Our survey customers fly pipelines, power lines and large mapping jobs, often from a clearing or a farm track with no runway. I want us to build them a fixed-wing drone that takes off and lands vertically, then cruises on a wing. Think 5 m span and 130 kg at take-off, with 35 kg of payload and petrol for five hours at 140 km/h. It must be able to hover for four minutes in all per flight at full weight, touch down at 2 m/s without damage, and take 3 g in gusts. We'd sell about 60 a year.

Two people bring it in a van, so nothing may be longer than 2.4 m once it's taken apart, and they only have hand tools. The usual load is a 61-megapixel mapping camera: 110 x 90 mm base, four M4 threads on 90 x 70 mm, 0.9 kg. It must look straight down in cruise and come out without opening up the aircraft. Expect strong sun, showers and spilt petrol.

The bare airframe, without engine, electrics and camera, should cost us about €15,000. If something has to give, we can trade fuel against payload, but not the price. Tell me honestly what the trade is. We're a normal light-aircraft workshop: welding, turning, milling, laminating, sheet metal, laser, routing, forming, printing, bonding and paint. Outside we can get castings, forgings, mouldings, extrusions, heat treatment, grinding and circuit boards.

The designer's answer:

**Hover sets the layout**

At 130 kg the weight is 1,275 N. Cruise needs far less push: with a lift-to-drag ratio of 10, which I have yet to prove, drag is 128 N. Tilting the same rotors for both jobs looks tidy until I size the blades. A 14-inch pitch suits hover, but at 39 m/s it has to turn at 39 / 0.356 = 110 rev/s, or 6,600 rpm, just to keep up with the air. Hover needs about 4,160 rpm. So I separate the jobs: four fixed lift rotors, and one petrol-driven pusher behind the pod.

Two booms carry the rotors and the tail, and leave the pusher free between them. They stand 930 mm either side of the centre line. The 940 mm lift propellers then clear the pod by at least 930 - 470 - 176 = 284 mm, and the 760 mm pusher clears each boom by 504 mm.

Each rotor lifts 319 N. Ideal hover power is 4.4 kW over that disc; at 77% efficiency it is 5.7 kW, or 13.1 N m at 4,160 rpm. The direct-drive outrunner is rated at 14.5 N m and peaks at 23. I estimate 514 N of thrust at 5,150 rpm, 1.6 times the weight in all. A 700 mm propeller would be handier, but power rises by 940/700, and five minutes of hover would fall to 3.7.

Four 12-cell packs, two in series and two in parallel, give 89 V and 36 Ah. Hover draws about 310 A with losses: 36 x 60 / 310 = 7 minutes to empty, so five with a reserve.

**A wing made of tubes and thin shells**

The wing has 2.29 m². At 39 m/s it works at a lift coefficient of 1,275 / (932 x 2.29) = 0.60, about 3° nose-up. With a maximum of 1.35 it stalls at 26 m/s, so the rotors help up to 32.

There are 21 large shells per aircraft, 1,260 a year. Carbon sandwich is the light answer, at roughly 1.1 kg/m² against 1.8 for 1.5 mm polycarbonate, but every piece is laid up by hand. At the price asked I vacuum-form the shells in hollow moulds, then rout them. That asks for draft, open shapes and no undercuts. The drooped wing tips would be undercuts, so they are printed in nylon. The mass penalty is real and comes back in the check.

Polycarbonate is too soft to carry the wing, so aluminium tubes take the bending. Half the lift, 638 N, acts about 1.01 m outboard of the pod's lugs: 644 N m for each g. The 48 x 4 mm centre spar has a section modulus of 5.6 cm³, which gives 115 MPa per g and 345 at 3 g. That needs 7075-T6, good for about 500. Laser-cut plywood ribs thread onto the tubes. Stringers 56 mm apart back the upper skins, which lift compresses; the lower ones are stretched and can be 0.95 mm thick.

Each boom has a 40 x 50 x 1.4 mm box tube inside its shell. At peak thrust the front rotor bends it by 514 x 0.76 = 391 N m at the saddle, or 108 MPa, which ordinary 6061 section bears. Blocks bonded in the tube take the motor seats' bolts, so that thrust reaches all four walls. A 12 mm plate at each end of the centre wing ties its two spars together against the boom's pitching.

**Taking it apart**

Each outer wing carries two ground tubes, which slide through the boom into the centre wing. The main joiner is 40.4 mm in a 40.5 mm honed bore and goes 238 mm into the centre spar. One M5 screw locks it there and another locks the boom. The tail plugs into both booms on milled box spigots, with four M5 screws. Plugs at the boom and tail joints mate as the parts slide together, and float by 0.5 mm so that the tubes bear first. Four M8 bolts hold the centre wing to the pod.

**Landing**

Each of the two landing bows is one 6 mm leaf of 42CrMo4, bent soft and then hardened to 46 HRC. A foot takes 319 N per g, 388 mm outboard of the clamp: 124 N m on a 55 x 6 mm section is 375 MPa, of about 1,350. Bolts through the leaf would weaken it just there, so they pass beside it and two bars clamp it against a rubber cushion.

**Petrol next to polycarbonate**

The 22-litre tank is rotation-moulded in polyethylene and strapped between foam pads. Petrol crazes polycarbonate, so its bay has a formed PET liner, drains, a vent, and nylon collars round the drains, vent, filler and breather. An aluminium sheet shuts the front wall toward the electrics. The pump sits on the cold side of the firewall.

The engine is a bought 15 kW flat twin on four rubber mounts. Cruise takes 128 x 39 / 0.7 = 7.1 kW, or 9.7 N m at 7,000 rpm, against a rated 20. A scoop on each side feeds air to that cylinder's shroud, and aluminised felt lines the bay and the cowl. I expect the cylinders to stay near 145°C in cruise, against a limit of 250, and full power only for short spells; both are to be measured.

**Controls, leads and payload**

With a hinge-moment coefficient of 0.3, an aileron needs 932 x 0.0855 x 0.095 x 0.3 = 2.3 N m, an elevator half 1.6 and a rudder less. One servo family, rated at 4 N m and peaking at 6, serves them all. Ailerons and elevators have equal 32 mm arms and horns. The rudder servos stand in line with their hinges, which keeps links and horns off the fins. Each of these six servos comes out with or through a flush lid. A standard 1 N m servo turns the throttle.

Lift current passes a contactor and a 250 A fuse for each wing, then 35 mm² leads to the booms. Four 220 A controllers sit on the booms' inner faces, in the rotors' wash. Servo and tail leads run inside the booms beside the tube. Fuel hoses stay in the tank bay, and the one line into the engine bay has a fire sleeve.

The camera stands on a 3° wedge, which makes it plumb in cruise at 130 kg. It comes out downward on its plate after four M5 screws.

**Order of work**

Liner, frames and floors go into the tub first, then bows, tank, engine and cowl. Wings are built on their tubes in the lower skins, fitted with servos, and closed with the upper ones. Booms close round their tubes. The avionics tray is wired on the bench and slides in through the nose hatch; packs and propellers go in last.

**Check against the brief**

- Span 5 m: met.
- 130 kg with 35 kg of payload and five hours' fuel: missed. The parts come to about 88.7 kg and the power cables to 3.5, leaving 38 kg. That is 21 kg of payload with a full tank, or 35 kg with 3 kg of petrol, which is under an hour. The formed shells, and the tubes and plywood that they need inside, account for part of this. I see no cheap cure: would 21 kg of payload for five hours serve you, or shall I work out a heavier aircraft?
- Five hours at 140 km/h: to be tested. 16.5 kg of petrol at 0.45 kg/kWh and 7.1 kW gives 5.2 hours, but the avionics' 176 W cut that to 5.0, with nothing for climb or reserve. Unless drag or consumption proves lower, the tank must grow.
- Four minutes of hover: met on paper, with five.
- Touchdown at 2 m/s: to be tested. It brings 260 J; I estimate that the bows store 350 J before they yield, but only if the rotors still carry the weight and all four feet land together. One bow alone stores 175 J, so for sloping ground the bows need more spring or a damper. Little damps the rebound. So the autopilot must hold hover thrust until the bows stop sinking, then cut it at once to keep the hop low; that isn't programmed yet. The drop after that hop, as the rotors run down, is to be tested too.
- 3 g: the spars hold on paper. The upper skins should stay unbuckled to about 3.5 g, so the whole wing is to be load-tested.
- Nothing over 2.4 m: met. A boom with its motors is 2.11 m, with the propellers turned across it, and the tail is about 2.06 m wide.
- Hand tools: met; the transport joints are all screws. Whether two people can lift the pod isn't shown: its mass without the packs has to be added up.
- Camera: met for fixing, on its own four threads, and out from below. Straight down is missed: with the camera alone the aircraft weighs 109 kg, and 92 with the tank empty, so it flies flatter and the camera looks about 1° to 2° aft. The wedge must come down to about 1.5°.
- Sun, showers and petrol: to be tested. White polyurethane paint, seals and the liner serve them.
- €15,000 airframe: not costed. Formed shells, laser-cut ribs and sawn tubes serve it, but every piece must be priced before release.
- 60 a year: not shown. It means 24 shells a week, and the hours of forming, printing and bonding are still to be summed; the forming moulds and the control surfaces' extrusion dies are the main tooling.

Two more weak spots: full thrust draws about 335 A through each 250 A fuse, so it is for seconds only, and the aircraft cannot hover with a rotor lost. That would drop 130 kg on whoever is below, so the autopilot must keep every planned hover, and the change to and from wing flight, inside a set area that is wide enough for a fall. The crew clears it of people and stays outside it too. Its size has yet to be worked out, and a forced landing after engine failure may fall outside it: that hazard stays open until a parachute or spare rotors are designed in.

design.py (build123d, millimetres) builds the pieces and their assembly, and ends with product, the parts list, where each made piece names the folder of its shop programs. Its other words: bodies: what moves as one, the first standing still; joins: how the copies of a body hold; joints: a tree, each at 0 in the pose drawn; loops: pins that close a linkage; cables: drawn only; order: each copy with the way it comes from, and how far; show: about six seconds of the product at work; carries: the load of its use; yearly: how many are made in a year; spec: the ratings, loads, sizes and flows of such a product; drives: what moves each axis; tools: tool points with their payload; balances: it walks, flies, swims or balances. Part 1 of 6:

FILE: design.py
"""Fixed-wing VTOL survey drone: a pod under a straight wing, two booms with four lift rotors, a petrol pusher.

x runs along the span (+x is the left wing), the nose points to -y, and y = 0 lies between the rotors.
Sided pieces are built for the left and mirrored for the right.
"""

import math
from bisect import bisect
from functools import cache

from build123d import *

SPAN = 5000
BOND, WIDE_BOND, SEAM = 0.1, 0.19, 0.09  # glue lines, and half of that between two skins

TUB_WALL, HATCH_WALL, SIDE_WALL, COWL_WALL, BOOM_WALL, SKIN_WALL = 2.3, 1.5, 1.85, 1.9, 1, 1.5
LIGHT_WALL = 0.95  # the wing's lower skins, which lift stretches, and the stabiliser's
DRAFT = math.tan(math.radians(1.5))
ROUTED = 3.1  # inside corners of routed openings

# Pod. Its frame lies in the hatch seam, with y = 0 at the hatch's rear edge.
SEAM_Y, SEAM_Z, SEAM_RISE = -238, 566, 4
POD = Pos(0, SEAM_Y, SEAM_Z) * Rot(SEAM_RISE, 0, 0)
POD_NOSE, COWL_FRONT, POD_TAIL, BELLY_Z = -780, 602, 880, 316
POD_ROWS = [  # y, half width, belly and crown above the floor, fullness below and above the seam
    (POD_NOSE, 0, 511.6, 511.6, 2.6, 2.2),
    (-768, 37, 420, 536, 2.8, 2.2),
    (-730, 74, 372, 584, 3, 2.3),
    (-650, 114, 340, 646, 3.2, 2.4),
    (-520, 149, 324, 688, 3.5, 2.8),
    (-340, 170, 318, 708, 3.8, 3.2),
    (-160, 176, BELLY_Z, 714, 4, 3.8),
    (0, 176, BELLY_Z, 720, 4, 4.2),
    (220, 176, BELLY_Z, 733, 4, 4.2),
    (400, 176, BELLY_Z, 721, 4, 4.2),
    (580, 173, BELLY_Z, 698, 4, 4),
    (740, 157, 380, 677, 3.3, 3.2),
    (POD_TAIL, 114, 500, 650, 2.6, 2.6),
]
LOCK_Y, LOCK_DROP = -32, 10  # wing locks of the hatch, in the pod's frame
PORT_Y, ANTENNA_Y, FILLER_AT = -775, 78, (561, 17.5)  # airspeed port, antenna; fuel filler: y and angle under the seam
RAIL_Y, RAIL_PITCH, RAIL_ANGLE, RAIL_SIZE = 78, 104, 28, (130, 16, 8)
WHIP_AT, WHIP = (170, 132), (7, 160)  # the radio's antenna hangs under the right side
SWITCH_AT, BREATHER_AT, BAY_VENT_AT, DRAIN_Y = (60, 168), (226, 172), (420, 168), (-16, 246)  # arming switch, tank breather and the tank bay's vent on the right side; the bay's drains
LINER, LINER_TOP = 0.5, 570  # a petrol-proof skin inside the tub, all through the tank bay
ARCH, HATCH_SEAL, HATCH_SQUEEZE, GUTTER = (28, 3), 4, 1.2, (6, 2.5)  # hatch and wing lap on a sponge seal, whose gutter runs down under their seam
COLLAR, COLLAR_FLANGE, COLLAR_LIP = 22, 28, 2
COWL_SCREW_Y, COWL_SCREW_ANGLES = 617, (15, 52, 128, 165)
COWL_STRIP, COWL_STRIP_Y, STRIP_SCREW_Y, STRIP_SCREW_ANGLE = 11, (656, 835), (670, 740, 815), 9
CAMERA_Y, CAMERA_PORT, CAMERA_SCREWS = -138, 68, (90, 70)
CRUISE_PITCH, WEDGE, WEDGE_SEAT = 3, 8, 4  # a wedge tilts the camera aft, so that it looks plumb in cruise
# The payload comes out downward on its plate, 6.3 litres. Bulkier loads, to 460 x 400 x 160 or 29 litres, hang between the bows on the same four threads
PAYLOAD_PLATE, PAYLOAD_SCREWS, PAYLOAD_WAY, PAYLOAD_BAR = (248, 186), (232, 100), (220, 180), 12
BELLY_WAY, BELLY_ROUND, COVER_WALL, COVER_POST, POST_ROOF = (254, 190), 40, 2, 14, 3
EXHAUST_AT, EXHAUST_WAY, SPARK_WAY, SPARK_WAY_X = (700, 64), 68, 30, 162  # warm air leaves round the exhaust pipes, the spark plugs and the pusher's shaft

PLY, RIB, FIREWALL, TENON = 6, 4, 9, 30
FRAME_Y, FRAME_THICK = (-835, -324, -37, 355.5), (PLY, PLY, 4, FIREWALL)  # nose frame, bow frame, aluminium wing frame, firewall
WALL_TOPS, WALL_SEAL = {2: 644, 3: 664.5}, 5  # the wing squeezes a sponge strip on each wall of the tank bay by over a quarter
HUMP_WALL_Y, SOCKET_WALL_Y, LUG_SEAL, LUG_GRIP = 508, 33, (20, 40, 2), 0.5  # walls in the wing's hump, from the leading edge; a seal is stretched over each ear in the tank bay
FLOOR_Z, TRAY_Z, RIM_INSIDE, RIM_WIDTH = 363, 530, 149, 24
FLOOR_HALF, TRAY_HALF, FLOOR_TENONS, TRAY_TENON, TRAY_LOCK_X = (100, 126, 108), 140, (25, 70, 25), 100, 45
BEARER_X, BEARER, BEARER_TENON = ((0,), (), (86, -86)), 26, 14  # under the floors of packs and tank
LONGERON_X, LONGERON_Z, LONGERON_SIZE, LONGERON_Y = 158.5, 32, (26, 5), (130, 600)  # in the pod's frame
LONGERON_SLOTS = (265, 345, 425)  # lightening
WING_BOLT_Y, LUG_RIB, LUG_EAR = (150, 500), 10, 24  # in the pod's frame
PACK, PACK_Y, PACK_SOCKET = (90, 210, 120), -727, 34  # four 12S 18 Ah lift packs, two on two, lie against the nose frame and balance engine and tail
PACK_STRAPS, PACK_STOP, SPARE_BAY_Y = (PACK_Y - 30, PACK_Y + 65), (160, 20, 9), -470  # the floor behind their stop takes light payload
FLOOR_TAPER = (12, 60)  # of that floor's front corners
TANK, TANK_Y, TANK_ROUND, TANK_WALL, BUNG_Y, BUNG = (284, 350, 242), 151, 30, 3, 130, 24  # 22 litres
TANK_PADS, TANK_PAD_Z = ((200, 30, 10), (200, 40, 25)), (529, 420)  # before and behind it; they keep it 14 off the engine's studs
VAPOUR_WALL, VAPOUR_WALL_Z, FRAME_WAY_AT = (292, 260, 0.5), 510, (-104, 620)  # parts the tank bay from the electrics
CABLE_WAY, CABLE_BORE = 20, 16  # hole and bore of every grommet
STRAP, STRAP_THICK, TANK_STRAPS = 25, 1.5, (60, 230)
STRAP_LAP, STRAP_RING = 150, 4  # each strap is pulled tight through a steel ring and laid back on itself: 300 N in the lap, or 7 g without the ring's help

# Equipment on the tray: x, y of each
AVIONICS_PACK, AVIONICS_PACK_AT = (64, 160, 56), (-96, -212)
RADIO_AT, RECEIVER_AT, PILOT_AT, AUTOPILOT_AT, BOARD_AT = (-100, -85), (102, -80), (102, -135), (0, -88), (0, -185)
CONTACTOR_AT, FUSES_AT, MONITOR_AT = (102, -272), ((102, -180), (102, -220)), (0, -278)
RADIO, RECEIVER, PILOT, AUTOPILOT = (76, 56, 24), (70, 50, 22), (56, 30, 14), (94, 44, 22)
CONTACTOR, FUSE, MONITOR, STUDS = (66, 60, 58), (66, 36, 26), (66, 44, 26), 36
UNIT_SCREWS, DAMPER = 40, 8  # each boxed unit has two M4 holes this far apart; the autopilot's foam
BOARD, BOARD_HOLES, STANDOFF = (110, 90, 1.6), (102, 82), 8
BOARD_PLUGS = {  # x, y on the board
    "pack": (-46, -22), "radio": (-46, 4), "camera": (-46, 22), "right wing": (-30, 36), "autopilot": (0, 36), "left wing": (30, 36),
    "engine": (46, 20), "contactor": (46, -4), "switch": (46, -22), "generator": (-34, -38), "monitor": (-6, -38), "receiver": (12, -38), "pilot": (29, -38),
}

BOW_Y, BOW_WIDTH, BOW_THICK, BOW_FLAT, BOW_RADIUS, BOW_ANGLE = (-278, 308), 55, 6, 140, 275, 84
FOOT_RADIUS, FOOT_LENGTH, FOOT_WIDTH, FOOT_ROUND = 14, 24, 42, 19
FOOT_PAD, FOOT_HOLE = (26, 4), (9, 4)  # the hole: its way along the sole, diameter
BOW_BOLTS, BOW_CUSHION, BOW_SQUEEZE, NUT_PLATE = (90, 66), 3, 0.5, (16, 82, 8)  # two bars clamp each bow up against its cushion
BOW_SLEEVE, BOW_SLEEVE_LENGTH, BOW_BLOCK = 10, 32, (150, 86)  # the bolts pass beside the bow, and clamp bars, sleeves and nut plates metal to metal
BOW_TOP = BELLY_Z - BOW_CUSHION + BOW_SQUEEZE
BOW_NUT_Z = BOW_TOP - BOW_THICK + BOW_SLEEVE_LENGTH

# Wing. A foil is the control points of its front, in chords, and runs straight from there to the trailing edge.
WING_Y, WING_Z, CHORD, TIP_CHORD, DIHEDRAL, TIP_CAP = -155, 668, 510, 362, 0.6, 120
WING_FOIL = {1: [(0, 0), (0, 0.052), (0.12, 0.135), (0.42, 0.1363), (0.66, 0.0799)],
             -1: [(0, 0), (0, 0.035), (0.12, 0.05), (0.42, 0.0406), (0.66, 0.0238)]}
TAIL_FOIL = dict.fromkeys((1, -1), [(0, 0), (0, 0.04), (0.1, 0.075), (0.3, 0.0728), (0.5, 0.052)])
BOOM_X, BOOM_HALF = 930, 46
CENTRE_HALF, OUTER_X = BOOM_X - BOOM_HALF - 1, BOOM_X + BOOM_HALF + 1.5
OUTER_SPAN = SPAN / 2 - TIP_CAP - OUTER_X
CENTRE = Pos(0, WING_Y, WING_Z)
OUTER = Pos(OUTER_X, WING_Y, WING_Z) * Rot(0, -DIHEDRAL, 0)
ROOT_BLEND = 40
TIP_ROWS = [  # way out along the camber, leading edge, trailing edge, share of the thickness, angle by which it has turned down
    (0, 0, TIP_CHORD, 1, 0), (30, 2, 354, 0.97, 0), (58, 10, 334, 0.87, 0), (80, 23, 308, 0.71, 6), (96, 39, 282, 0.53, 24),
    (107, 50, 259, 0.39, 45), (115, 56, 236, 0.27, 58), (121, 62, 210, 0.18, 65), (125, 74, 178, 0.11, 68),
]
SPAR_AT, REAR_SPAR_AT, WIRE_WAY_AT = (150, 25), (305, 16), (228, 17)
CENTRE_SPAR, CENTRE_REAR_SPAR, OUTER_SPAR, OUTER_REAR_SPAR = (48, 4), (23, 1.5), (43, 1.4), (22, 0.9)
BOOM_SLEEVE, BOOM_REAR_SLEEVE = (43, 1.5), (23, 1.5)
JOINER, REAR_JOINER, JOINER_LENGTH, REAR_JOINER_LENGTH = (41, 3.5), (21, 2.5), 570, 330  # as sold; each goes six diameters into its spar
JOINER_LOCK, BOOM_LOCK = 95, 9  # screws draw each joiner against the centre spar and the boom's sleeve; from the boom's middle
GRIND, GRIND_BONDED, HONE = 0.6, 0.95, 0.5  # off a joiner's diameter where it slides and where it is bonded, and out of its bores: 0.1 of play
JOINER_LEAD, BORE_LEAD = 4, 0.5  # length of a joiner's tapers; chamfer in each mouth
JOINER_NUT, JOINER_THREAD = (33.8, 12), 14
CENTRE_RIB_X, OUTER_RIB_X = (241, 450, 659, 868), (4, 325, 610, 890, 1140)
STRINGER, UPPER_STRINGERS, LOWER_STRINGERS, NOSE_ROD = (3, 15), (66, 122, 178, 234, 290, 346), (108, 185, 270, 355), 10
LIGHT_STRINGER = 10  # depth of those that back the other skins, 85 apart
TORQUE_ARM, TORQUE_EYES = 12, (60, 38)  # takes a boom's pitching moment, 280 N m at most, into the main spar
COMPASS, COMPASS_AT = (30, 20, 10), (196, 13)  # one on each last rib, 1.2 m from any lift current
POWER_PLUG, CONTROL_PLUG, SIGNAL_PLUG, CONTROL_WAY_AT = (56, 26), 20, 16, (102, 18)  # lift power and the control lines have plugs of their own
CONNECTORS = {"Power": (80, 64, 25), "Control": (36, 36, 10), "Signal": (24, 24, 10)}  # length of the socket, the plug's body and its nose
POLE_PITCH, BARREL, BARREL_AT = 26, (18, 20), 52  # the crimp barrels of an angled power plug, and their place behind its face
ROOT_POWER_AT, ROOT_CONTROL_AT = (38, -8, 18), (90, 15, 18)  # the faces of the sockets in the hump
PLUG_FLOAT = 0.5  # blind-mate halves stand this far apart and aside, so the tubes bear first

# Booms: y, half width, bottom, top, radius of the upper and lower corners
ROTOR_Y, DECK_Z, BOOM_NOSE, BOOM_END, TAIL_END = (-800, 790), 645, -856, 1255, 1635
BOOM = Pos(BOOM_X, 0, 0)
BOOM_ROWS = [
    (BOOM_NOSE, 0, 622, 639, 0, 0),
    (-849, 27, 590, DECK_Z, 5, 15),
    (-832, 46, 562, DECK_Z, 4, 30),
    (-800, 56, 540, DECK_Z, 4, 38),
    (-752, 52, 535, DECK_Z, 4, 28),
    (-680, BOOM_HALF, 535, 637, 7, 18),
    (-300, BOOM_HALF, 535, 637, 7, 18),
    (-225, BOOM_HALF, 535, 646, 7, 18),
    (-165, BOOM_HALF, 535, 679, 5, 18),
    (-125, BOOM_HALF, 535, 706, 4, 18),
    (-70, BOOM_HALF, 535, 723, 4, 18),
    (10, BOOM_HALF, 535, 729, 4, 18),
    (120, BOOM_HALF, 535, 723, 4, 18),
    (230, BOOM_HALF, 535, 701, 4, 18),
    (355, BOOM_HALF, 535, 671, 4, 18),
    (490, BOOM_HALF, 535, 637, 7, 18),
    (690, BOOM_HALF, 535, 637, 7, 18),
    (742, 52, 534, DECK_Z, 4, 22),
    (790, 56, 532, DECK_Z, 4, 28),
    (838, 52, 530, DECK_Z, 4, 24),
    (900, BOOM_HALF, 528, 638, 7, 20),
    (1170, BOOM_HALF, 514, 644, 10, 20),
    (1240, BOOM_HALF, 497, 648, 12, 22),
    (1420, BOOM_HALF, 492, 650, 12, 22),
    (1540, 28, 490, 650, 8, 16),
    (TAIL_END, 4, 490, 650, 2, 2),
]
BOOM_TUBE, BOOM_TUBE_Z, BOOM_TUBE_FRONT = (40, 50, 1.4), 587, -826  # the backbone under a formed skin
SPIGOT, SPIGOT_Y, TAIL_LOCK_Y, LOCK_BAR = (29.2, 39.2, 1.6), (1134, 1338), 1195, (25.8, 12)
SPIGOT_PLAY, SPIGOT_NOSE = 0.1, 12
TAIL_BUSH, TAIL_BUSH_PITCH, TAIL_BUSH_BOND = 10, 55, 0.15  # the milled spigot slides in three broached bushes, bonded into the raw tube on a mandrel
FORMER_Y, TAIL_FORMER_Y, END_FORMER_Y, TAIL_PLUG_Z = (-500, -310, 630), 1000, 1251, 535
SADDLE, SADDLE_BOLTS, CRUSH_TUBE = 3, (-40, 185), 8
ESC, ESC_Y, ESC_Z, ESC_SCREWS, ESC_PAD = (130, 64, 32), (-680, 450), 593, (116, 44), 6
ESC_SEAM, ESC_FINS = -20, (-14, 50)  # along the case: the seam of its terminal cover, and its fins
ESC_HATCH, ESC_TABS = (280, 72), 50  # a rear controller's plugs are pulled by hand under a flush cover
ESC_PLUG, ESC_PLUG_WIDTHS, ESC_PLUG_AT = (16, 38, 14), {"Supply": 36, "Phase": 42}, 8.5  # thickness, body and nose; height over the controller's back
VENT, VENT_Z = (52, 24), 597
SEAT, SEAT_BORE, SEAT_HEIGHT, SEAT_FLOOR, SEAT_BOLTS = 96, 88, 28, 6, (24, 34)
SEAT_BLOCK, SEAT_THREAD = 12, 16  # two blocks fill the tube under each seat, and take its four bolts into all four walls
PLUG_HEIGHT, PLUG_ROOF, PLUG_BORE, PLUG_WAY, LEAD_WAY, MOTOR_CIRCLE = 23, 5, 74, 32, 28, 60
RADIAL_Z, RADIAL_ANGLES = 631, ((-180, -120, -60, 0), (-150, -30, 30, 150))  # four of a seat's six holes, from +x
SEAT_Z, MOTOR_Z = BOOM_TUBE_Z + BOOM_TUBE[1] / 2, DECK_Z + 0.5

# Lift motors and propellers; heights are from the motor's foot
BELL, BELL_Z, BOSS_Z, MOTOR_BASE, MOTOR_SHAFT = 118, (13, 60), 76, 90, 15
MOTOR_BEARINGS, STATOR, STATOR_Z, STATOR_TEETH, TOOTH = (8, 43), 105, (17, 52), 24, (16, 4.5)  # 6002 bearings
LIFT_DIAMETER, BLADE_BOLT, HUB_CIRCLE, HUB_FLOOR, BLADE_ROOT, HUB_CAP = 940, 36, 32, 8, 10, 6
BLADE_PIN, BLADE_WASHER, CAMBER = 8, 0.5, 0.05  # each blade swings on a shoulder screw, between two washers
HUB_GAP = BLADE_ROOT + 2 * BLADE_WASHER
LIFT_BLADE = [  # radius, chord, thickness, pitch angle
    (56, 24, 9, 3), (74, 34, 8, 10), (104, 62, 7, 15), (170, 62, 5.5, 13), (250, 56, 4.5, 11),
    (340, 47, 3.5, 9.5), (415, 36, 2.8, 8.5), (458, 26, 2.2, 8), (LIFT_DIAMETER / 2, 14, 1.8, 8),
]
ROTORS = {  # x, y, angle of the blades, 1 if it turns anticlockwise from above
    "front left rotor": (BOOM_X, ROTOR_Y[0], 70, 1), "rear left rotor": (BOOM_X, ROTOR_Y[1], 21, -1),
    "front right rotor": (-BOOM_X, ROTOR_Y[0], 30, -1), "rear right rotor": (-BOOM_X, ROTOR_Y[1], 66, 1),
}

# Tail
STAB_Y, STAB_Z, STAB_CHORD = 1212, 603, 290
STAB = Pos(0, STAB_Y, STAB_Z)
STAB_SPAR, STAB_SPAR_AT, STAB_ROD, STAB_ROD_AT, STAB_WIRE_AT = (20, 1), 150, (12, 1), 62, 100
STAB_RIB_X, STAB_SOCKET, STAB_ROD_SOCKET = (150, 620, 879), 84, 24  # the main spar goes right across each cone
STAB_STRINGERS, STAB_SERVO_BAY = (46, 120), (388, 514)
FIN_ROOT, FIN_LEAN, FIN_SPAN, FIN_CHORD, FIN_TIP_CHORD, FIN_SWEEP, FIN_CAP = (4, 1266, 666), 12, 385, 368, 182, 274, 50
FIN_ON_BOOM = Pos(*FIN_ROOT) * Rot(0, FIN_LEAN - 90, 0)
FIN = BOOM * FIN_ON_BOOM
FIN_CAP_ROWS = [(0, 0, 182, 1, 0), (16, 16, 185, 0.92, 0), (30, 42, 188, 0.76, 0), (42, 80, 191, 0.52, 0), (FIN_CAP, 128, 193, 0.24, 0)]
FIN_POST, FIN_POST_AT, FIN_POST_ENDS, FIN_RIB_AT = (14, 1.5), -55, (-90, 338), (34, 180, 328)  # along the hinge
CONE_WALL, TIP_WALL, SPIGOT_LAP = 1.5, 1.3, 12
TIP_HOLLOW, FIN_CAP_HOLLOW = 104, 36  # how far out each tip is hollow
CONE_BULKHEADS, CONE_SILL = (SPIGOT_Y[1], 1480, 1588), (10, 552)  # a sill stiffens the servo's window: its inner edge and height

# Control surfaces are hollow profiles on a steel rod; one linkage serves ailerons and elevators
AILERON_CHORD, AILERON_AT, AILERON_LENGTH, AILERON_LUGS = 95, 795, 900, (-400, -140, 140, 400)
TAIL_FLAP_CHORD, ELEVATOR_AT, ELEVATOR_LENGTH, ELEVATOR_LUGS = 80, 440, 876, (-390, -130, 130, 390)
RUDDER_AT, RUDDER_LUGS = 128, (-72, 60, 215)
RUDDER_GAP, GAP_SEAL, GAP_SEAL_END = 1.2, (10, 0.25), 1.5  # at a rudder's ends; a film strip covers its hinge gap, and ends this far ahead of the hinge
# Each rudder's servo stands in the tail cone, in line with the hinge, on the shelf of a flush lid. Its slotted hub slides onto a flat shaft
RUDDER_SERVO_AT, RUDDER_SHAFT, RUDDER_TANG, RUDDER_SHAFT_WAY = -52, 10, 30, 13  # along the hinge; the shaft's width, its reach up the rudder, its hole
RUDDER_HUB, RUDDER_HUB_SLOT, RUDDER_SHELF = (16, 11, 21), 7, (8, -20, 40, 13)  # diameter, from and to; thickness, from, to and inner edge
RUDDER_TONGUE, TONGUE_PLAY = 5.5, 0.14  # the slot's width; the shaft's foot is ground to it
RUDDER_WINDOW, RUDDER_WINDOW_AT, RUDDER_LID_SCREWS = (66, 78), (-10.5, 3), ((4, -28), (-35, 33))
LID_SINK, LID_BOSS = 4, 2.5  # how deep the heads lie in that lid, and its thickness under them
FLAP_WALL, FLAP_GAP, HINGE_ROD, HINGE_SLOT, LUG_WIDTH, LUG_REACH = 1, 3, 3, 6.2, 24, 18
HORN, HORN_TAB, ARM, LINK, ARM_X, ARM_SLOT = 6, (12, 36), 32, 110, 13, (10, 38)
SERVO_BODY, SERVO_OFFSET, SERVO_HOLES, SERVO_RIB = (36, 40, 20), 10, (48, 10), 3  # standard 40 x 20 case
SERVO_WINDOW, SERVO_WINDOW_AT, LID_WALL, LID_GAP = (63, 73), (32.5, -104.5), 2, 0.4  # each servo comes out through a flush lid
LID_TABS, LID_TAB, LID_STEP = ((30, -146, -90), (69, -85, 0)), (10, 12, 8), 1.4  # where a tab is bonded and which way; its land's length and width, its depth

# Engine and pusher
THRUST_Z, ENGINE_Y, ENGINE_MOUNTS, BUFFER, INLET_Y, PUSHER_Y, PUSHER_PARKED = 580, 380, 110, (30, 20), 557, 676, 4
PUSHER_DIAMETER, PUSHER_HUB, PUSHER_CIRCLE, PUSHER_PILOT, PUSHER_WASHER = 760, (60, 30), 40, 12, (56, 5)
PUSHER_BLADE = [(24, 44, 24, 20), (70, 50, 16, 34), (130, 60, 11, 27), (210, 58, 8, 18), (300, 46, 5, 13), (360, 30, 3, 11), (PUSHER_DIAMETER / 2, 14, 2, 10)]
ENGINE_CONTROL, ECU_AT, FUEL_PUMP, PUMP_AT = (84, 60, 28), (0, 472), (60, 40, 36), (105, 634)  # the pump is on the firewall's cold side
FIREWALL_WAY_Z, INLET_HEIGHT = (525, 635), 122  # grommets for the leads and for the fuel line
SHIELD, COWL_HOOP = 0.2, 20
CYLINDERS, CYLINDER_FOOT, CYLINDER_HEAD, FINS, FIN_PITCH, FIN_START = ((1, 88), (-1, 104)), 50, 128, (96, 120, 1.5), 4, 66
SILENCER, SILENCER_X, SILENCER_AT, SILENCER_GUARD = (48, 100), 80, (14, -36), 60

# Cooling: a scoop on each side, under the wing, leads ram air into that cylinder's shroud, and the pusher draws it out of the open tail. The fins have
# 0.53 m2; in cruise 0.10 m3/s carry off 4.5 kW at 145 C, and 8.4 kW at the engine's limit of 250 C. In hover the engine idles
SCOOP, SCOOP_AT, SCOOP_LIP = (70, 40), (215, 326, 574), 2.5  # bore and length of the mouth; its lip's radius
LINING, BAY_LINING, COWL_LINING = 2, (420, 636, 560), (630, 845, 18)  # heat-proof felt lines the engine bay: from, to, and the height of its edge
SCOOP_WALL, SCOOP_TAIL, SCOOP_FLANGE = 1.5, 74, 8
NECK, NECK_AT, NECK_ROUND, NECK_GAP, NECK_LAP = (48, 74), (392, 562), 8, (141, 148), 7  # a soft sleeve spans the gap, as the engine shakes
SHROUD_X, SHROUD_Y, SHROUD_WALL, PLENUM_X = (64, 130), (36, 142), 0.6, 76

# Intake on the cowl
AIR_BOX, AIR_BOX_Y, AIR_BOX_Z, FILTER = (140, 40, 74), 432, 730, (116, 62, 18)
FILTER_SEAT, FILTER_KEEPER = (FILTER[0] - 1.2, FILTER[1] - 1.2), (61.5, -8)  # the seat squeezes the filter's 6 rim by a tenth
INTAKE_BASE, INTAKE_SCREWS, INTAKE_SCREW_Y = (-76, 76, 426, 484), 129, 30
INTAKE_HOOK, INTAKE_HOOK_AT = (11, 4, 10), (-103, 428, 695)  # radius, thickness and width; the middle of its bend
THROTTLE_BODY, THROTTLE_BORE, THROTTLE_SPIGOT, THROTTLE_SCREWS = (50, 22), 34, (38, 22), ((-19, 19), (19, -19))
HOSE_BEAD, HOSE_LAP, CLAMP_AT = (39.6, 3), 21, 7  # the elbow laps each spigot, and is clamped behind its bead
THROTTLE_SHAFT, THROTTLE_EARS, THROTTLE_SERVO_X, THROTTLE_CASE = 6, (-14, 34), 39, (40, 20, 40)  # a standard servo stands in line with the shaft
# Its bracket, on the air box's left side; places are aft of the box's face and over its middle
BRACKET_FLANGE, BRACKET_FLANGE_AT, BRACKET_SCREWS = (36, 40, 4), (35, 22), ((24, 10), (24, 26))
BRACKET_RING, BRACKET_RING_AT, BRACKET_WINDOW = (46, 68, 8), (54, 12), (14, 28)
LEAD_GUIDE, LEAD_GUIDE_AT = (9, 4, 20), (73, 30)  # outside, bore and length of the tube that carries its lead

LOW = (Align.CENTER, Align.CENTER, Align.MIN)
HIGH = (Align.CENTER, Align.CENTER, Align.MAX)
CUT = Mode.SUBTRACT


# ---------------------------------------------------------------- Lofting
# A ring is the points across one half of a body, from rim to rim.


def faired(rows, nose=False):
    """A smooth curve through rows (station, values...) that never overshoots them, and runs on straight; with nose it starts round."""
    along = (lambda s: math.sqrt(max(s - rows[0][0], 0))) if nose else (lambda s: s)
    at = [along(row[0]) for row in rows]
    rates = [[(v - u) / (t - s) for u, v in zip(a[1:], b[1:])] for a, b, s, t in zip(rows, rows[1:], at, at[1:])]
    slopes = [rates[0], *([2 * p * q / (p + q) if p * q > 0 else 0 for p, q in zip(a, b)] for a, b in zip(rates, rates[1:])), rates[-1]]

    def values(station):
        k = min(max(bisect(at, along(station)) - 1, 0), len(rows) - 2)
        h = at[k + 1] - at[k]
        t, past = min((along(station) - at[k]) / h, 1), max(along(station) - at[-1], 0)
        return [(1 + 2 * t) * (1 - t) ** 2 * a + t * (1 - t) ** 2 * h * p + t * t * (3 - 2 * t) * b + (t * t * (t - 1) * h + past) * q
                for a, b, p, q in zip(rows[k][1:], rows[k + 1][1:], slopes[k], slopes[k + 1])]

    return values


def stations(start, end, step, nose=0):
    """Even stations; over the first nose millimetres they crowd toward the tip."""
    crowd = round(2 * nose / step)
    count = max(round((end - start - nose) / step), 1)
    return [start + 0.3 + (nose - 0.3) * (k / crowd) ** 1.8 for k in range(crowd)] + [start + nose + (end - start - nose) * k / count for k in range(count + 1)]


BOX_RING = [(0, 1), (0, 1), (1, 3), (3, 4), (3, 4), (4, 6), (6, 7), (6, 7)]  # a ring of eight points: lines and two corner arcs


def normals(rings, i):
    """Outward unit normals along ring i."""
    ring, before, after = rings[i], rings[max(i - 1, 0)], rings[min(i + 1, len(rings) - 1)]
    last = len(ring) - 1
    spans = BOX_RING if len(ring) == 8 else [(max(j - 1, 0), min(j + 1, last)) for j in range(len(ring))]
    ways = [(ring[b] - ring[a]).cross(q - p).normalized() for (a, b), p, q in zip(spans, before, after)]
    sign = math.copysign(1, ways[last // 2].dot(ring[last // 2] - (ring[0] + ring[last]) / 2))
    return [way * sign for way in ways]


def inset(rings, depth):
    return [[p - n * depth for p, n in zip(ring, normals(rings, i))] for i, ring in enumerate(rings)]


def sliced(rings, plane):
    """The ring in which a plane cuts the body."""
    ring = []
    for line in zip(*rings):
        off = [(p - plane.origin).dot(plane.z_dir) for p in line]
        k = min(range(len(line) - 1), key=lambda i: (off[i] * off[i + 1] > 0, abs(off[i] + off[i + 1])))
        ring.append(line[k] + (line[k + 1] - line[k]) * (off[k] / (off[k] - off[k + 1])))
    return ring


def edges_of(ring):
    if len(ring) == 8:
        return [Edge.make_line(*ring[:2]), Edge.make_three_point_arc(*ring[1:4]), Edge.make_line(*ring[3:5]),
                Edge.make_three_point_arc(*ring[4:7]), Edge.make_line(*ring[6:])]
    return [Edge.make_spline(ring, parameters=list(range(len(ring))))]


def half_body(rings, skirt=None):
    """The solid through the rings, flat at their rims, or running on past them by skirt."""
    wires = []
    for ring in rings:
        back = [ring[-1], ring[-1] + skirt, ring[0] + skirt, ring[0]] if skirt else [ring[-1], ring[0]]
        wires.append(Wire([*edges_of(ring), *(Edge.make_line(a, b) for a, b in zip(back, back[1:]))]))
    return Solid.make_loft(wires, ruled=len(rings) == 2)


def run_out(rings, depth, past, nose=False):
    """The rings moved in by depth, and drawn out by past at each open end."""
    first = rings[0]
    way = (first[len(first) // 2] - first[0]).cross(first[-1] - first[0]).normalized()
    way *= math.copysign(1, way.dot(rings[-1][0] - first[0]))
    moved = inset(rings, depth)
    if nose:
        front = [p + way * (depth - way.dot(p - first[0])) for p in moved[0]]
    else:
        front = sliced(moved[:2], Plane(first[0] - way * past, z_dir=way))
    return [front, *moved[1:-1], sliced(moved[-2:], Plane(rings[-1][0] + way * past, z_dir=way))]


def shell(rings, wall, inward, nose=False):
    """A formed half shell, open toward inward."""
    return half_body(rings).cut(half_body(run_out(rings, wall, 2, nose), Vector(inward) * 5))


def whole_body(sections):
    """The solid through closed sections, each of two rings that start at one point."""
    return Solid.make_loft([Wire([*edges_of(a), *([Edge.make_line(a[-1], b[-1])] if (a[-1] - b[-1]).length > 0.01 else []), *edges_of(b[::-1])]) for a, b in sections])


def flat(points, plane):
    return [tuple(plane.to_local_coords(p))[:2] for p in points]


def outline(points):
    """A face inside a smooth line that is closed straight."""
    points = [Vector(*p) for p in points]
    face = Face(Wire([Edge.make_spline(points), Edge.make_line(points[-1], points[0])]))
    return face if face.normal_at().Z > 0 else -face


def block(x0, x1, y0, y1, z0, z1):
    return Solid.make_box(x1 - x0, y1 - y0, z1 - z0, Plane((x0, y0, z0)))


def ahead_of(y):
    return block(-400, 400, y - 2400, y, -400, 800)


def under(thickness):
    """The sketch plane of a flat piece that lies evenly about z = 0."""
    return Plane.XY.offset(-thickness / 2)


def facing(at, way, across=None):
    return Plane(origin=at, x_dir=across, z_dir=way).location


def grid(width, depth):
    return [(s * width / 2, t * depth / 2) for s in (-1, 1) for t in (-1, 1)]


def circle(diameter, count, start=0):
    return [polar(diameter / 2, start + 360 * k / count) for k in range(count)]


def polar(radius, angle):
    return radius * math.cos(math.radians(angle)), radius * math.sin(math.radians(angle))


def opposite(place, flip="X"):
    """The same place on the right side, for a piece that is symmetric along its own axis flip."""
    plane = Plane(place)
    at, x, z = (Vector(-v.X, v.Y, v.Z) for v in (plane.origin, plane.x_dir, plane.z_dir))
    return Plane(at, -x if flip == "X" else x, -z if flip == "Z" else z).location


def pairs(places, flip="X"):
    return [*places, *(opposite(place, flip) for place in places)]


def mirrored(part):
    with BuildPart() as other:
        add(part.mirror(Plane.YZ))
    return other.part


# ---------------------------------------------------------------- The pod's skin

pod_row = faired(POD_ROWS, nose=True)
ON_POD = Plane(POD)


def seam_z(y):
    """Height of the seam over the floor at y."""
    return SEAM_Z + (y - SEAM_Y) * math.tan(math.radians(SEAM_RISE))


def pod_point(y, angle, side):
    """On the pod at station y, angle degrees round from the left seam: over the top (side 1) or under the belly (-1)."""
    half, belly, crown, below, above = pod_row(y)
    seam = SEAM_Z + y * math.sin(math.radians(SEAM_RISE))
    high = ((crown if side > 0 else belly) - seam) / math.cos(math.radians(SEAM_RISE)) - side * BOND
    full = above if side > 0 else below
    c, s = polar(1, angle)
    r = (abs(c) ** full + abs(s) ** full) ** (-1 / full)
    return Vector(r * c * (half - DRAFT * abs(high) * r * s), y, side * BOND + high * r * s)


def pod_rings(ys, side):
    return [[pod_point(y, 180 * k / 28, side) for k in range(29)] for y in ys]


def on_pod(y, angle, side, depth=0):
    """A place on the skin, in the pod's frame: z out of it, x aft."""
    at = pod_point(y, angle, side)
    aft = (pod_point(y + 1, angle, side) - pod_point(y - 1, angle, side)).normalized()
    out = aft.cross(pod_point(y, angle + 0.1, side) - pod_point(y, angle - 0.1, side)).normalized() * side
    return facing(at - out * depth, out, aft)


def tub_rings():
    return pod_rings(stations(POD_NOSE, POD_TAIL + 60, 30, nose=210), -1)


def hatch_rings():
    return pod_rings(stations(POD_NOSE, -1, 30, nose=210), 1)


def side_rings():
    return pod_rings(stations(0, COWL_FRONT - 1, 40), 1)


def cowl_rings():
    return pod_rings(stations(COWL_FRONT, POD_TAIL, 25), 1)


def across(y):
    """The plane of a frame: x to the left, its y up."""
    return Plane((0, y, 0), x_dir=(1, 0, 0), z_dir=(0, -1, 0))


def pod_inside(y, thickness, side, depth):
    """The line, in x and z, that lies depth under the skin all through a frame's thickness."""
    rings = inset(pod_rings(stations(y - SEAM_Y - thickness / 2 - 30, y - SEAM_Y + thickness / 2 + 30, 5), side), depth)
    rings = [[ON_POD.from_local_coords(p) for p in ring] for ring in rings]
    front, back = (flat(sliced(rings, across(y + s * thickness / 2)), across(y)) for s in (-1, 1))
    line = []
    for j, (p, q) in enumerate(zip(front, back)):
        a, b = front[max(j - 1, 0)], front[min(j + 1, len(front) - 1)]
        line.append(q if side * ((q[0] - p[0]) * (b[1] - a[1]) - (q[1] - p[1]) * (b[0] - a[0])) < 0 else p)
    return line


# ---------------------------------------------------------------- The booms' skin

boom_row = faired(BOOM_ROWS, nose=True)


def boom_ring(y, gap=BOND, wall=0):
    """Half of the boom's section, from the top seam round to the bottom one."""
    half, bottom, top, upper, lower = boom_row(y)
    half, bottom, top, upper, lower = half - wall, bottom + wall, top - wall, max(upper - wall, 0.3), max(lower - wall, 0.3)
    z1, z0 = top - DRAFT * (half - upper) - upper, bottom + DRAFT * (half - lower) + lower
    lean = 90 - math.degrees(math.atan(DRAFT))
    corners = [(half - upper + u, z1 + v) for u, v in (polar(upper, a) for a in (lean, lean / 2, 0))]
    corners += [(half - lower + u, z0 + v) for u, v in (polar(lower, -a) for a in (0, lean / 2, lean))]
    return [Vector(x, y, z) for x, z in [(gap, top), *corners, (gap, bottom)]]


def boom_rings():
    return [boom_ring(y) for y in stations(BOOM_NOSE, BOOM_END + 54, 18, nose=110)]


def cone_body(start, end, wall=0):
    rings = [boom_ring(y, 0, wall) for y in stations(start, end, 24)]
    return whole_body([(ring, [Vector(-p.X, p.Y, p.Z) for p in ring]) for ring in rings])


# ---------------------------------------------------------------- Wing and tail panels


def foil_points(controls):
    points = []
    for k in range(17):
        t = k / 16
        weights = [math.comb(4, i) * t ** i * (1 - t) ** (4 - i) for i in range(5)]
        points.append([sum(w * c[axis] for w, c in zip(weights, controls)) for axis in (0, 1)])
    u, h = controls[-1]
    count = round((1 - u) / (u - points[-2][0]))
    return points + [[u + (1 - u) * k / count, h * (1 - k / count)] for k in range(1, count + 1)]


class Panel:
    """A straight-tapered flying surface: x along its span, y aft from the root's leading edge."""

    def __init__(self, foil, start, end, chord, tip_chord, sweep=0, flap=0, thin=1, bays=1, bond=BOND, walls=(SKIN_WALL, LIGHT_WALL)):
        self.foil, self.start, self.end, self.chord, self.tip_chord = foil, start, end, chord, tip_chord
        self.sweep, self.flap, self.thin, self.bays = sweep, flap, thin, bays
        self.wall, self.bond = dict(zip((1, -1), walls)), bond
        self.seat = {side: wall + bond for side, wall in self.wall.items()}  # ribs end this far under each surface
        self.rake = math.atan2(sweep + tip_chord - chord, end - start)  # of the trailing edge and the hinge
        self.slope = {s: thin * foil[s][-1][1] / (1 - foil[s][-1][0]) / math.cos(self.rake) for s in (1, -1)}
        upper, lower = (math.atan(self.slope[s]) for s in (1, -1))
        self.hinge_z = flap * math.tan((upper - lower) / 2)
        self.nose = math.hypot(flap, self.hinge_z) * math.sin((upper + lower) / 2) + SEAM  # radius of the flap's nose
        self.lip = 4 + self.nose / 5  # the skins end this far ahead of the hinge
        self.hinge = Pos(0, chord - flap / math.cos(self.rake), self.hinge_z) * Rot(0, 0, math.degrees(self.rake))

    def ring(self, x, side):
        share = (x - self.start) / (self.end - self.start)
        chord = self.chord + (self.tip_chord - self.chord) * share
        return [Vector(x, self.sweep * share + chord * u, side * (SEAM + chord * h * self.thin)) for u, h in foil_points(self.foil[side])]

    def rings(self, side):
        return [self.ring(self.start, side), self.ring(self.end, side)]

    def skin(self, side):
        return shell([self.ring(x, side) for x in stations(self.start, self.end, (self.end - self.start) / self.bays)], self.wall[side], (0, 0, -side))

    def wedge(self, y, side, depth=0):
        """Height over the hinge of the straight rear part, at y behind the hinge and depth under the skin."""
        return side * (SEAM + (self.flap - y) * self.slope[side] - depth * math.hypot(1, self.slope[side])) - self.hinge_z

    def inside(self, plane, thickness, rear):
        """The face of a rib in plane, from the nose back to rear."""
        upper, lower = (flat(sliced(inset(self.rings(s), self.seat[s]), plane.offset(thickness / 2)), plane) for s in (1, -1))
        nose = max(upper[0][0], lower[0][0]), (upper[0][1] + lower[0][1]) / 2
        count = sum(p[0] < rear for p in upper) + 1
        return outline([*lower[count - 1:0:-1], nose, *upper[1:count]]).intersect(block(-600, rear, -99, 99, -1, 1)).faces()[0]

    def spigot(self, start, rear):
        """The face that fits between the skins all through a lap from start."""
        near, far = (self.inside(Plane.YZ.offset(start + lap), 0, rear) for lap in (0, SPIGOT_LAP))
        return near.intersect(far).faces()[0]

    def station(self, along):
        """The plane square to the hinge, along it."""
        return Plane(self.hinge * Plane.YZ.offset(along).location)

    @property
    def spar_y(self):
        """The hinge spar's rear face, from the hinge."""
        return -self.nose - LUG_REACH

    def cap(self, rows, wall=0, hollow=None):
        """The rounded end beyond the tip, or with wall the room inside it."""
        row, sections = faired(rows), []
        last, count = hollow or rows[-1][0], 2 * len(rows) + 2
        for k in range(count):
            way = (last - BOND - wall) * math.sin(math.pi / 2 * k / count) / math.sin(math.pi / 2 * (count - 1) / count) + BOND + wall
            front, rear, share, turn = row(way)
            out, droop = map(sum, zip(*(polar(way / 100, row(way * (i + 0.5) / 100)[3]) for i in range(100))))
            section = Plane(Pos(self.end + out, self.sweep, -droop) * Rot(0, turn, 0))
            front, rear, pair = front + 2 * wall, rear - 12 * wall, []
            for side in (1, -1):
                deep = self.tip_chord * share * self.thin - wall / max(h for _, h in foil_points(self.foil[side]))
                pair.append([section.from_local_coords((0, front + (rear - front) * u, side * (max(deep, 8) * h + 0.4 * u))) for u, h in foil_points(self.foil[side])])
            sections.append(pair)
        return whole_body(sections)


CENTRE_PANEL = Panel(WING_FOIL, -CENTRE_HALF, CENTRE_HALF, CHORD, CHORD)
OUTER_PANEL = Panel(WING_FOIL, 0, OUTER_SPAN, CHORD, TIP_CHORD, flap=AILERON_CHORD)
STAB_PANEL = Panel(TAIL_FOIL, -CENTRE_HALF, CENTRE_HALF, STAB_CHORD, STAB_CHORD, flap=TAIL_FLAP_CHORD, bays=4, bond=WIDE_BOND, walls=(LIGHT_WALL, LIGHT_WALL))
FIN_RAKE = math.atan2(FIN_SWEEP + FIN_TIP_CHORD - FIN_CHORD, FIN_SPAN)
FIN_PANEL = Panel(TAIL_FOIL, 0, FIN_SPAN, FIN_CHORD, FIN_TIP_CHORD, FIN_SWEEP, TAIL_FLAP_CHORD, thin=math.cos(FIN_RAKE), bond=WIDE_BOND, walls=(SKIN_WALL, SKIN_WALL))

# Each hinge in its panel, at its horn if it has one; the linkage hangs toward -z, and the servo's rib ends at x = 0.
HORN_X = ARM_X + 2 - HORN / 2
AILERON_HINGE = OUTER_PANEL.hinge * Pos(AILERON_AT, 0, 0)
ELEVATOR_HINGE = STAB_PANEL.hinge * Pos(ELEVATOR_AT, 0, 0)
RUDDER_HINGE = FIN_PANEL.hinge * Pos(RUDDER_AT, 0, 0)
AILERON_LINKAGE = AILERON_HINGE * Pos(-HORN_X, 0, 0)
ELEVATOR_LINKAGE = ELEVATOR_HINGE * Pos(-HORN_X, 0, 0)
RUDDER_DRIVE = FIN_PANEL.hinge * Pos(RUDDER_SERVO_AT, 0, 0) * Rot(180, 0, 0)  # x up the hinge, y forward, z out to the lid
RUDDER_ENDS = (RUDDER_GAP - RUDDER_AT, FIN_SPAN / math.cos(FIN_RAKE) - RUDDER_GAP - RUDDER_AT)


# ---------------------------------------------------------------- Pod shells


def tub_fittings():
    """Airspeed port, filler, arming switch, breather and antenna: the place and the hole of each."""
    lined = COLLAR + 2 * BOND
    return [(on_pod(*at, -1), d) for at, d in (((PORT_Y, 90), 8.4), (FILLER_AT, lined), (SWITCH_AT, 16.5), (BREATHER_AT, lined), (WHIP_AT, 8.4))]

def bay_vents():
    """A drain at each end of the tank bay, and a vent high in its side."""
    return [*(POD.inverse() * facing((0, y, BELLY_Z), (0, 0, -1)) for y in DRAIN_Y), on_pod(*BAY_VENT_AT, -1)]


def bow_holes(y):
    return [(POD.inverse() * facing((x, y + dy, BELLY_Z), (0, 0, -1)), BOW_SLEEVE + 0.5) for x, dy in grid(*BOW_BOLTS)]


def tub_holes():
    """Place and diameter of each hole drilled in the tub."""
    holes = tub_fittings() + [(place, 5.5) for place in pairs([lock_place()])]
    holes += [(place, 4.5) for place in pairs([rail_place() * Pos(s * RAIL_PITCH / 2, 0, TUB_WALL) for s in (-1, 1)])]
    holes += [(place, COLLAR + 2 * BOND) for place in bay_vents()]
    holes += [(POD.inverse() * facing((s * SPARK_WAY_X, ENGINE_Y + y, THRUST_Z), (s, 0, 0)), SPARK_WAY) for s, y in CYLINDERS]
    holes += [(place, EXHAUST_WAY) for place in pairs([on_pod(*EXHAUST_AT, -1)])]
    return holes + [hole for y in BOW_Y for hole in bow_holes(y)]


def on_belly(y):
    """The belly's middle at y, in the pod's plan."""
    return 0, ON_POD.to_local_coords(Vector(0, y, BELLY_Z)).Y


def tub_windows():
    with BuildSketch() as windows:
        with Locations(on_belly(CAMERA_Y)):
            RectangleRounded(*BELLY_WAY, BELLY_ROUND)
    return windows.sketch


def neck_section(x, grown=0):
    """The outside of the cooling air's way through the tub's side."""
    with BuildSketch(Plane.YZ.offset(x)) as section:
        with Locations(NECK_AT):
            RectangleRounded(*(size + 2 * grown for size in NECK), NECK_ROUND + grown)
    return section.sketch


def tub_side_window():
    return neck_section(0, BOND).moved(POD.inverse())


def belly_body(start, end, depth):
    """What lies depth inside the tub's outside, from well before start to well past end along y, and on up past the seam."""
    rings = [ring for ring in inset(tub_rings(), depth) if start - 150 < ring[0].Y + SEAM_Y < end + 120]
    return half_body(rings, Vector(0, 0, 60)).moved(POD)


def payload_screws():
    return [(x, CAMERA_Y + y) for x, y in grid(*PAYLOAD_SCREWS)]


def lock_place():
    return on_pod(LOCK_Y, math.degrees(math.atan2(LOCK_DROP, SEAM_Z - BELLY_Z)), -1)


def rail_place():
    """Where the payload rail's back lies on the wall."""
    return on_pod(RAIL_Y, RAIL_ANGLE, -1, TUB_WALL + 0.2)


def drills(holes, reach=12):
    return [Solid.make_cylinder(d / 2, 2 * reach, Plane(place).offset(-reach)) for place, d in holes]


def make_pod_tub():
    with BuildPart() as tub:
        add(shell(tub_rings(), TUB_WALL, (0, 0, 1), nose=True))
        add(ahead_of(POD_TAIL), mode=Mode.INTERSECT)
        extrude(tub_windows(), -400, mode=CUT)
        extrude(tub_side_window(), 200, both=True, mode=CUT)
        add(drills(tub_holes()), mode=CUT)
    return tub.part


def liner_rings():
    return inset(pod_rings(stations(130, 650, 26), -1), TUB_WALL + BOND)


def liner_holes():
    _, filler, _, breather, _ = tub_fittings()
    holes = [filler, breather, *((place, COLLAR + 2 * BOND) for place in bay_vents()), *bow_holes(BOW_Y[1])]
    return [(POD * place, d) for place, d in holes]


def make_bay_liner():
    """Keeps petrol off the tub, and leads it to the drains."""
    front, back, _, _ = bay(2)
    with BuildPart() as liner:
        add(shell(liner_rings(), LINER, (0, 0, 1)).moved(POD))
        add(block(-200, 200, front + BOND, back - BOND, 0, LINER_TOP), mode=Mode.INTERSECT)
        add(drills(liner_holes()), mode=CUT)
    return liner.part


def make_belly_cover():
    """Lies flush in the belly, and hangs with the payload's plate on four posts."""
    ends, top = (CAMERA_Y - BELLY_WAY[1] / 2, CAMERA_Y + BELLY_WAY[1] / 2), FLOOR_Z - 1.5 * PLY
    with BuildPart() as posts:
        with Locations([(x, y, top) for x, y in payload_screws()]):
            Cylinder(COVER_POST / 2, 50, align=HIGH)
    with BuildPart() as cover:
        with BuildSketch(ON_POD.offset(-200)):
            with Locations(on_belly(CAMERA_Y)):
                RectangleRounded(*(size - 2 * LID_GAP for size in BELLY_WAY), BELLY_ROUND)
        extrude(amount=-100)
        add(belly_body(*ends, COVER_WALL), mode=CUT)
        add(posts.part)
        add(belly_body(*ends, 0), mode=Mode.INTERSECT)
        with Locations([(x, y, top - POST_ROOF) for x, y in payload_screws()]):
            Cylinder(COVER_POST / 2 - COVER_WALL, 50, align=HIGH, mode=CUT)
            Cylinder(2.75, 10, mode=CUT)
        with Locations((0, CAMERA_Y, BELLY_Z)):
            Cylinder(CAMERA_PORT / 2, 20, mode=CUT)
    return cover.part


def make_fitting_collar(lip=COLLAR_LIP):
    """A drain's has no more lip than the liner is thick."""
    bore, inside, outside = 6.2, -TUB_WALL - lip, BOND + COLLAR_LIP
    return turned([(bore, inside), (COLLAR / 2, inside), (COLLAR / 2, BOND), (COLLAR_FLANGE / 2, BOND), (COLLAR_FLANGE / 2, outside), (bore, outside)])


def make_nose_hatch():
    with BuildPart() as hatch:
        add(shell(hatch_rings(), HATCH_WALL, (0, 0, -1), nose=True))
    return hatch.part


def under_seam(outer, inner, wide):
    """A band across the pod's crown at the hatch's rear edge, between two depths under the seal's top."""
    rings = pod_rings(stations(-ARCH[0], ARCH[0], 14), 1)
    outer, inner = (half_body(run_out(rings, HATCH_WALL - HATCH_SQUEEZE + depth, 0), Vector(0, 0, -5)) for depth in (outer, inner))
    return block(-200, 200, -wide / 2, wide / 2, 0, 200).intersect(outer).solids()[0].cut(inner)


def make_hatch_arch():
    """Stands on the rim, and carries the seal."""
    with BuildPart() as arch:
        add(under_seam(HATCH_SEAL, HATCH_SEAL + ARCH[1], ARCH[0]))
        with Locations([(s * (RIM_INSIDE + 11), 0) for s in (-1, 1)]):
            Box(22, ARCH[0] - 2, 6, align=LOW)
    return arch.part


def make_hatch_seal():
    wide, deep = GUTTER
    with BuildPart() as seal:
        add(under_seam(0, HATCH_SEAL, ARCH[0]))
        add(under_seam(-1, deep, wide), mode=CUT)
    return seal.part


def saddle_line():
    """The top edge of a pod side, just under the wing: y and z in the pod's frame."""
    foil = [p + CENTRE.position for p in inset(CENTRE_PANEL.rings(-1), -0.5)[0]]
    points = [Vector(0, SEAM_Y - 30, WING_Z - 0.5), *(p for p in foil if p.Z < WING_Z - 1), Vector(0, WING_Y + CHORD + 30, WING_Z - 0.5)]
    return [tuple(ON_POD.to_local_coords(p))[1:] for p in points]


def wing_bolts():
    return [facing((LONGERON_X + LONGERON_SIZE[1] / 2, y, LONGERON_Z), (1, 0, 0)) for y in WING_BOLT_Y]


def side_holes():
    return [(place * Pos(0, 0, 14), 14) for place in wing_bolts()]


@cache
def make_left_pod_side():
    line = saddle_line()
    with BuildPart() as side:
        add(shell(side_rings(), SIDE_WALL, (0, 0, -1)))
        with BuildSketch(Plane.YZ.offset(100)):
            Polygon((line[0][0], -5), (line[-1][0], -5), *line[::-1], align=None)
        extrude(amount=100, mode=Mode.INTERSECT)
        add(drills(side_holes()), mode=CUT)
    return side.part


def make_right_pod_side():
    return mirrored(make_left_pod_side())


def strip_screws():
    return [on_pod(y, STRIP_SCREW_ANGLE, 1) for y in STRIP_SCREW_Y]


def cowl_holes():
    """Four into the hoop on the firewall, and three into the strip along each side."""
    return [(place, 3.9) for place in (*(on_pod(COWL_SCREW_Y, angle, 1) for angle in COWL_SCREW_ANGLES), *pairs(strip_screws()))]


def pod_width(y, z):
    """Half the pod's width at z over the seam."""
    side = 1 if z > 0 else -1
    half, _, _, below, above = pod_row(y)
    high, full = abs(pod_point(y, 90, side).Z) - BOND, above if side > 0 else below
    share = (abs(z) - BOND) / high
    return (1 - share ** full) ** (1 / full) * (half - DRAFT * high * share)


@cache
def make_left_cowl_strip():
    """Bonded in the tub's edge; the cowl laps it and is screwed to it."""
    def inside(y, z):
        slopes = (pod_width(y + 1, z) - pod_width(y - 1, z)) / 2, (pod_width(y, z + 0.2) - pod_width(y, z - 0.2)) / 0.4
        return pod_width(y, z) - ((COWL_WALL if z > 0 else TUB_WALL) + 0.15) * math.hypot(1, *slopes)

    sections = []
    for y in stations(*COWL_STRIP_Y, 15):
        face, back = [(inside(y, z), y, z) for z in (-14, -0.5, 1, 5, 9, 13, 17)], inside(y, 5) - COWL_STRIP
        sections.append(Wire.make_polygon([*face, (back, y, 17), (back, y, 0), (back + COWL_STRIP / 2, y, -14)]))
    with BuildPart() as strip:
        add(Solid.make_loft(sections))
        add(drills([(place, 2.8) for place in strip_screws()], 16), mode=CUT)
    return strip.part


def make_right_cowl_strip():
    return mirrored(make_left_cowl_strip())


def cowl_windows():
    with BuildSketch() as windows:
        with Locations((0, ON_POD.to_local_coords(Vector(0, INLET_Y, 668)).Y)):
            Circle(THROTTLE_SPIGOT[0] / 2 + 7)
        with Locations((74, 762)):  # for the throttle servo's lead
            Circle(5)
        with Locations([(s * INTAKE_SCREWS / 2, ON_POD.to_local_coords(Vector(0, AIR_BOX_Y + INTAKE_SCREW_Y, 680)).Y) for s in (-1, 1)]):  # for the air box's screws
            Circle(5)
    return windows.sketch


def make_engine_cowl():
    with BuildPart() as cowl:
        add(shell(cowl_rings(), COWL_WALL, (0, 0, -1)))
        extrude(cowl_windows(), 120, mode=CUT)
        add(drills(cowl_holes()), mode=CUT)
    return cowl.part


# ---------------------------------------------------------------- Centre wing skins

POD_ON_WING = Plane(CENTRE.inverse() * POD)
HUMP_FRONT = POD_ON_WING.from_local_coords(pod_point(0, 90, 1)).Y - 0.5


@cache
def centre_top(depth, past):
    """The wing's upper half blended into the pod's crown, depth under the skin, running past its open edges."""
    room = block(-1000, 1000, HUMP_FRONT - 10, CHORD + 8, -8, 200)
    crown = [[POD_ON_WING.from_local_coords(p) for p in ring] for ring in run_out(pod_rings(stations(-30, COWL_FRONT + 60, 40), 1), depth, 0)]
    wing = [[*(Vector(p.X, p.Y, -p.Z) for p in ring[4:0:-1]), *ring, *(ring[-1] + (ring[-1] - ring[-2]) * k for k in (1, 2))] for ring in CENTRE_PANEL.rings(1)]
    crown, wing = (body.intersect(room).solids()[0] for body in (half_body(crown), half_body(run_out(wing, depth, past), Vector(0, 0, -40))))
    body = crown.fuse(wing).solids()[0]
    body = body.fillet(ROOT_BLEND + depth, [e for e in body.edges() if 50 < abs(e.center().X) < 150 and e.length > 400])
    return body.intersect(block(-1000, 1000, HUMP_FRONT - past, CHORD + past, SEAM - past, 200)).solids()[0]


def centre_top_holes():
    antenna = (POD_ON_WING.location * on_pod(ANTENNA_Y, 90, 1), 8)
    return [antenna, *((Pos(s * (BOOM_X - JOINER_LOCK), SPAR_AT[0], 57), 9.5) for s in (1, -1))]


def make_centre_upper_skin():
    with BuildPart() as skin:
        add(centre_top(0, 0))
        add(centre_top(SKIN_WALL, 3), mode=CUT)
        add(ahead_of(0).moved(POD_ON_WING.location), mode=CUT)
        add(drills(centre_top_holes()), mode=CUT)
    return skin.part


def hump_inside(y, half, floor):
    """The face inside the hump at y from the leading edge, down to floor."""
    section = across(y).to_local_coords(centre_top(SKIN_WALL, 3).intersect(Face.make_rect(2 * half, 400, across(y))).faces()[0])
    with BuildSketch() as face:
        with Locations((0, -BOND)):
            add(section)
        Rectangle(2 * half, 40, align=(Align.CENTER, Align.MAX))
        with Locations((0, floor)):
            Rectangle(400, 80, align=(Align.CENTER, Align.MAX), mode=CUT)
    return face.sketch


def make_hump_wall():
    """Shuts the wing's hump toward the engine."""
    return rib(hump_inside(HUMP_WALL_Y + RIB / 2, 162, 0.01), RIB)


def make_socket_wall():
    """Holds the root sockets, which face the hatch."""
    y, (x, _, z), (control_x, _, control_z) = SOCKET_WALL_Y - PLY / 2, ROOT_POWER_AT, ROOT_CONTROL_AT
    floor = skin_line(CENTRE_PANEL, 0, -1).distance_to_with_closest_points(Edge.make_line((0, y, -99), (0, y, 99)))[1].Z
    return rib(hump_inside(y, 120, floor), PLY, [(s * control_x, control_z, CONTROL_PLUG + 2 * BOND) for s in (-1, 1)], [(s * x, z, *WIRE_WINDOW[2:]) for s in (-1, 1)])


def lug_eyes():
    """The wing bolts, from the leading edge."""
    return [tuple(POD_ON_WING.from_local_coords((0, y, LONGERON_Z)))[1:] for y in WING_BOLT_Y]


LUG_X = LONGERON_X - LONGERON_SIZE[1] / 2 - LUG_RIB / 2


def centre_windows():
    with BuildSketch() as windows:
        with Locations([(s * LUG_X, y) for s in (-1, 1) for y, _ in lug_eyes()]):
            RectangleRounded(LUG_RIB + 4, 30, ROUTED)
    return windows.sketch


def make_centre_lower_skin():
    with BuildPart() as skin:
        add(CENTRE_PANEL.skin(-1))
        extrude(centre_windows(), -40, mode=CUT)
    return skin.part


def lug_seal_place():
    """Under the skin, round the left rear ear."""
    y, slope = lug_eyes()[1][0], CENTRE_PANEL.slope[-1]
    return Pos(LUG_X, y, -SEAM - (CHORD - y) * slope - LUG_SEAL[2] / 2) * Rot(underside_angle(CENTRE_PANEL), 0, 0)


def make_lug_seal():
    with BuildSketch() as face:
        RectangleRounded(*LUG_SEAL[:2], 4)
    return rib(face.sketch, LUG_SEAL[2], pockets=[(0, 0, LUG_RIB - 2 * LUG_GRIP, LUG_EAR - 2 * LUG_GRIP, 0)])


# ---------------------------------------------------------------- Outer wing, stabiliser and fin skins


def in_plan(panel, linkage, x, y):
    """A point of a linkage, as a place in its panel's plan."""
    at = (linkage * Pos(x, y, 0)).position
    return Location((at.X, at.Y), math.degrees(panel.rake))


def cove(panel, hinge, length):
    """What is cut from a skin behind its lip."""
    at = Plane(hinge * Pos(0, 70 - panel.lip, 0))
    with BuildSketch() as cut:
        with Locations(Location((at.origin.X, at.origin.Y), math.degrees(panel.rake))):
            RectangleRounded(length, 140, ROUTED)
    return cut.sketch


def skin_windows(panel, hinge, length, linkages):
    with BuildSketch() as windows:
        add(cove(panel, hinge, length))
        for linkage in linkages:
            with Locations(in_plan(panel, linkage, *SERVO_WINDOW_AT)):
                RectangleRounded(*SERVO_WINDOW, 4)
    return windows.sketch


def outer_windows(side):
    return skin_windows(OUTER_PANEL, AILERON_HINGE, AILERON_LENGTH + 2 * FLAP_GAP, [AILERON_LINKAGE] * (side < 0))


def stab_windows(side):
    return skin_windows(STAB_PANEL, STAB_PANEL.hinge, 2 * CENTRE_HALF + 40, pairs([ELEVATOR_LINKAGE], "Z") * (side < 0))


def fin_windows():
    return skin_windows(FIN_PANEL, FIN_PANEL.hinge * Pos(FIN_SPAN / 2, 0, 0), FIN_SPAN + 120, [])


def trimmed_skin(panel, side, windows):
    with BuildPart() as skin:
        add(panel.skin(side))
        extrude(windows, 80, (0, 0, side), mode=CUT)
    return skin.part


@cache
def make_left_wing_upper_skin():
    return trimmed_skin(OUTER_PANEL, 1, outer_windows(1))


@cache
def make_left_wing_lower_skin():
    return trimmed_skin(OUTER_PANEL, -1, outer_windows(-1))


def make_right_wing_upper_skin():
    return mirrored(make_left_wing_upper_skin())


def make_right_wing_lower_skin():
    return mirrored(make_left_wing_lower_skin())


def make_stabiliser_upper_skin():
    return trimmed_skin(STAB_PANEL, 1, stab_windows(1))


def make_stabiliser_lower_skin():
    return trimmed_skin(STAB_PANEL, -1, stab_windows(-1))


@cache
def make_left_fin_inner_skin():
    return trimmed_skin(FIN_PANEL, 1, fin_windows())


@cache
def make_left_fin_outer_skin():
    return trimmed_skin(FIN_PANEL, -1, fin_windows())
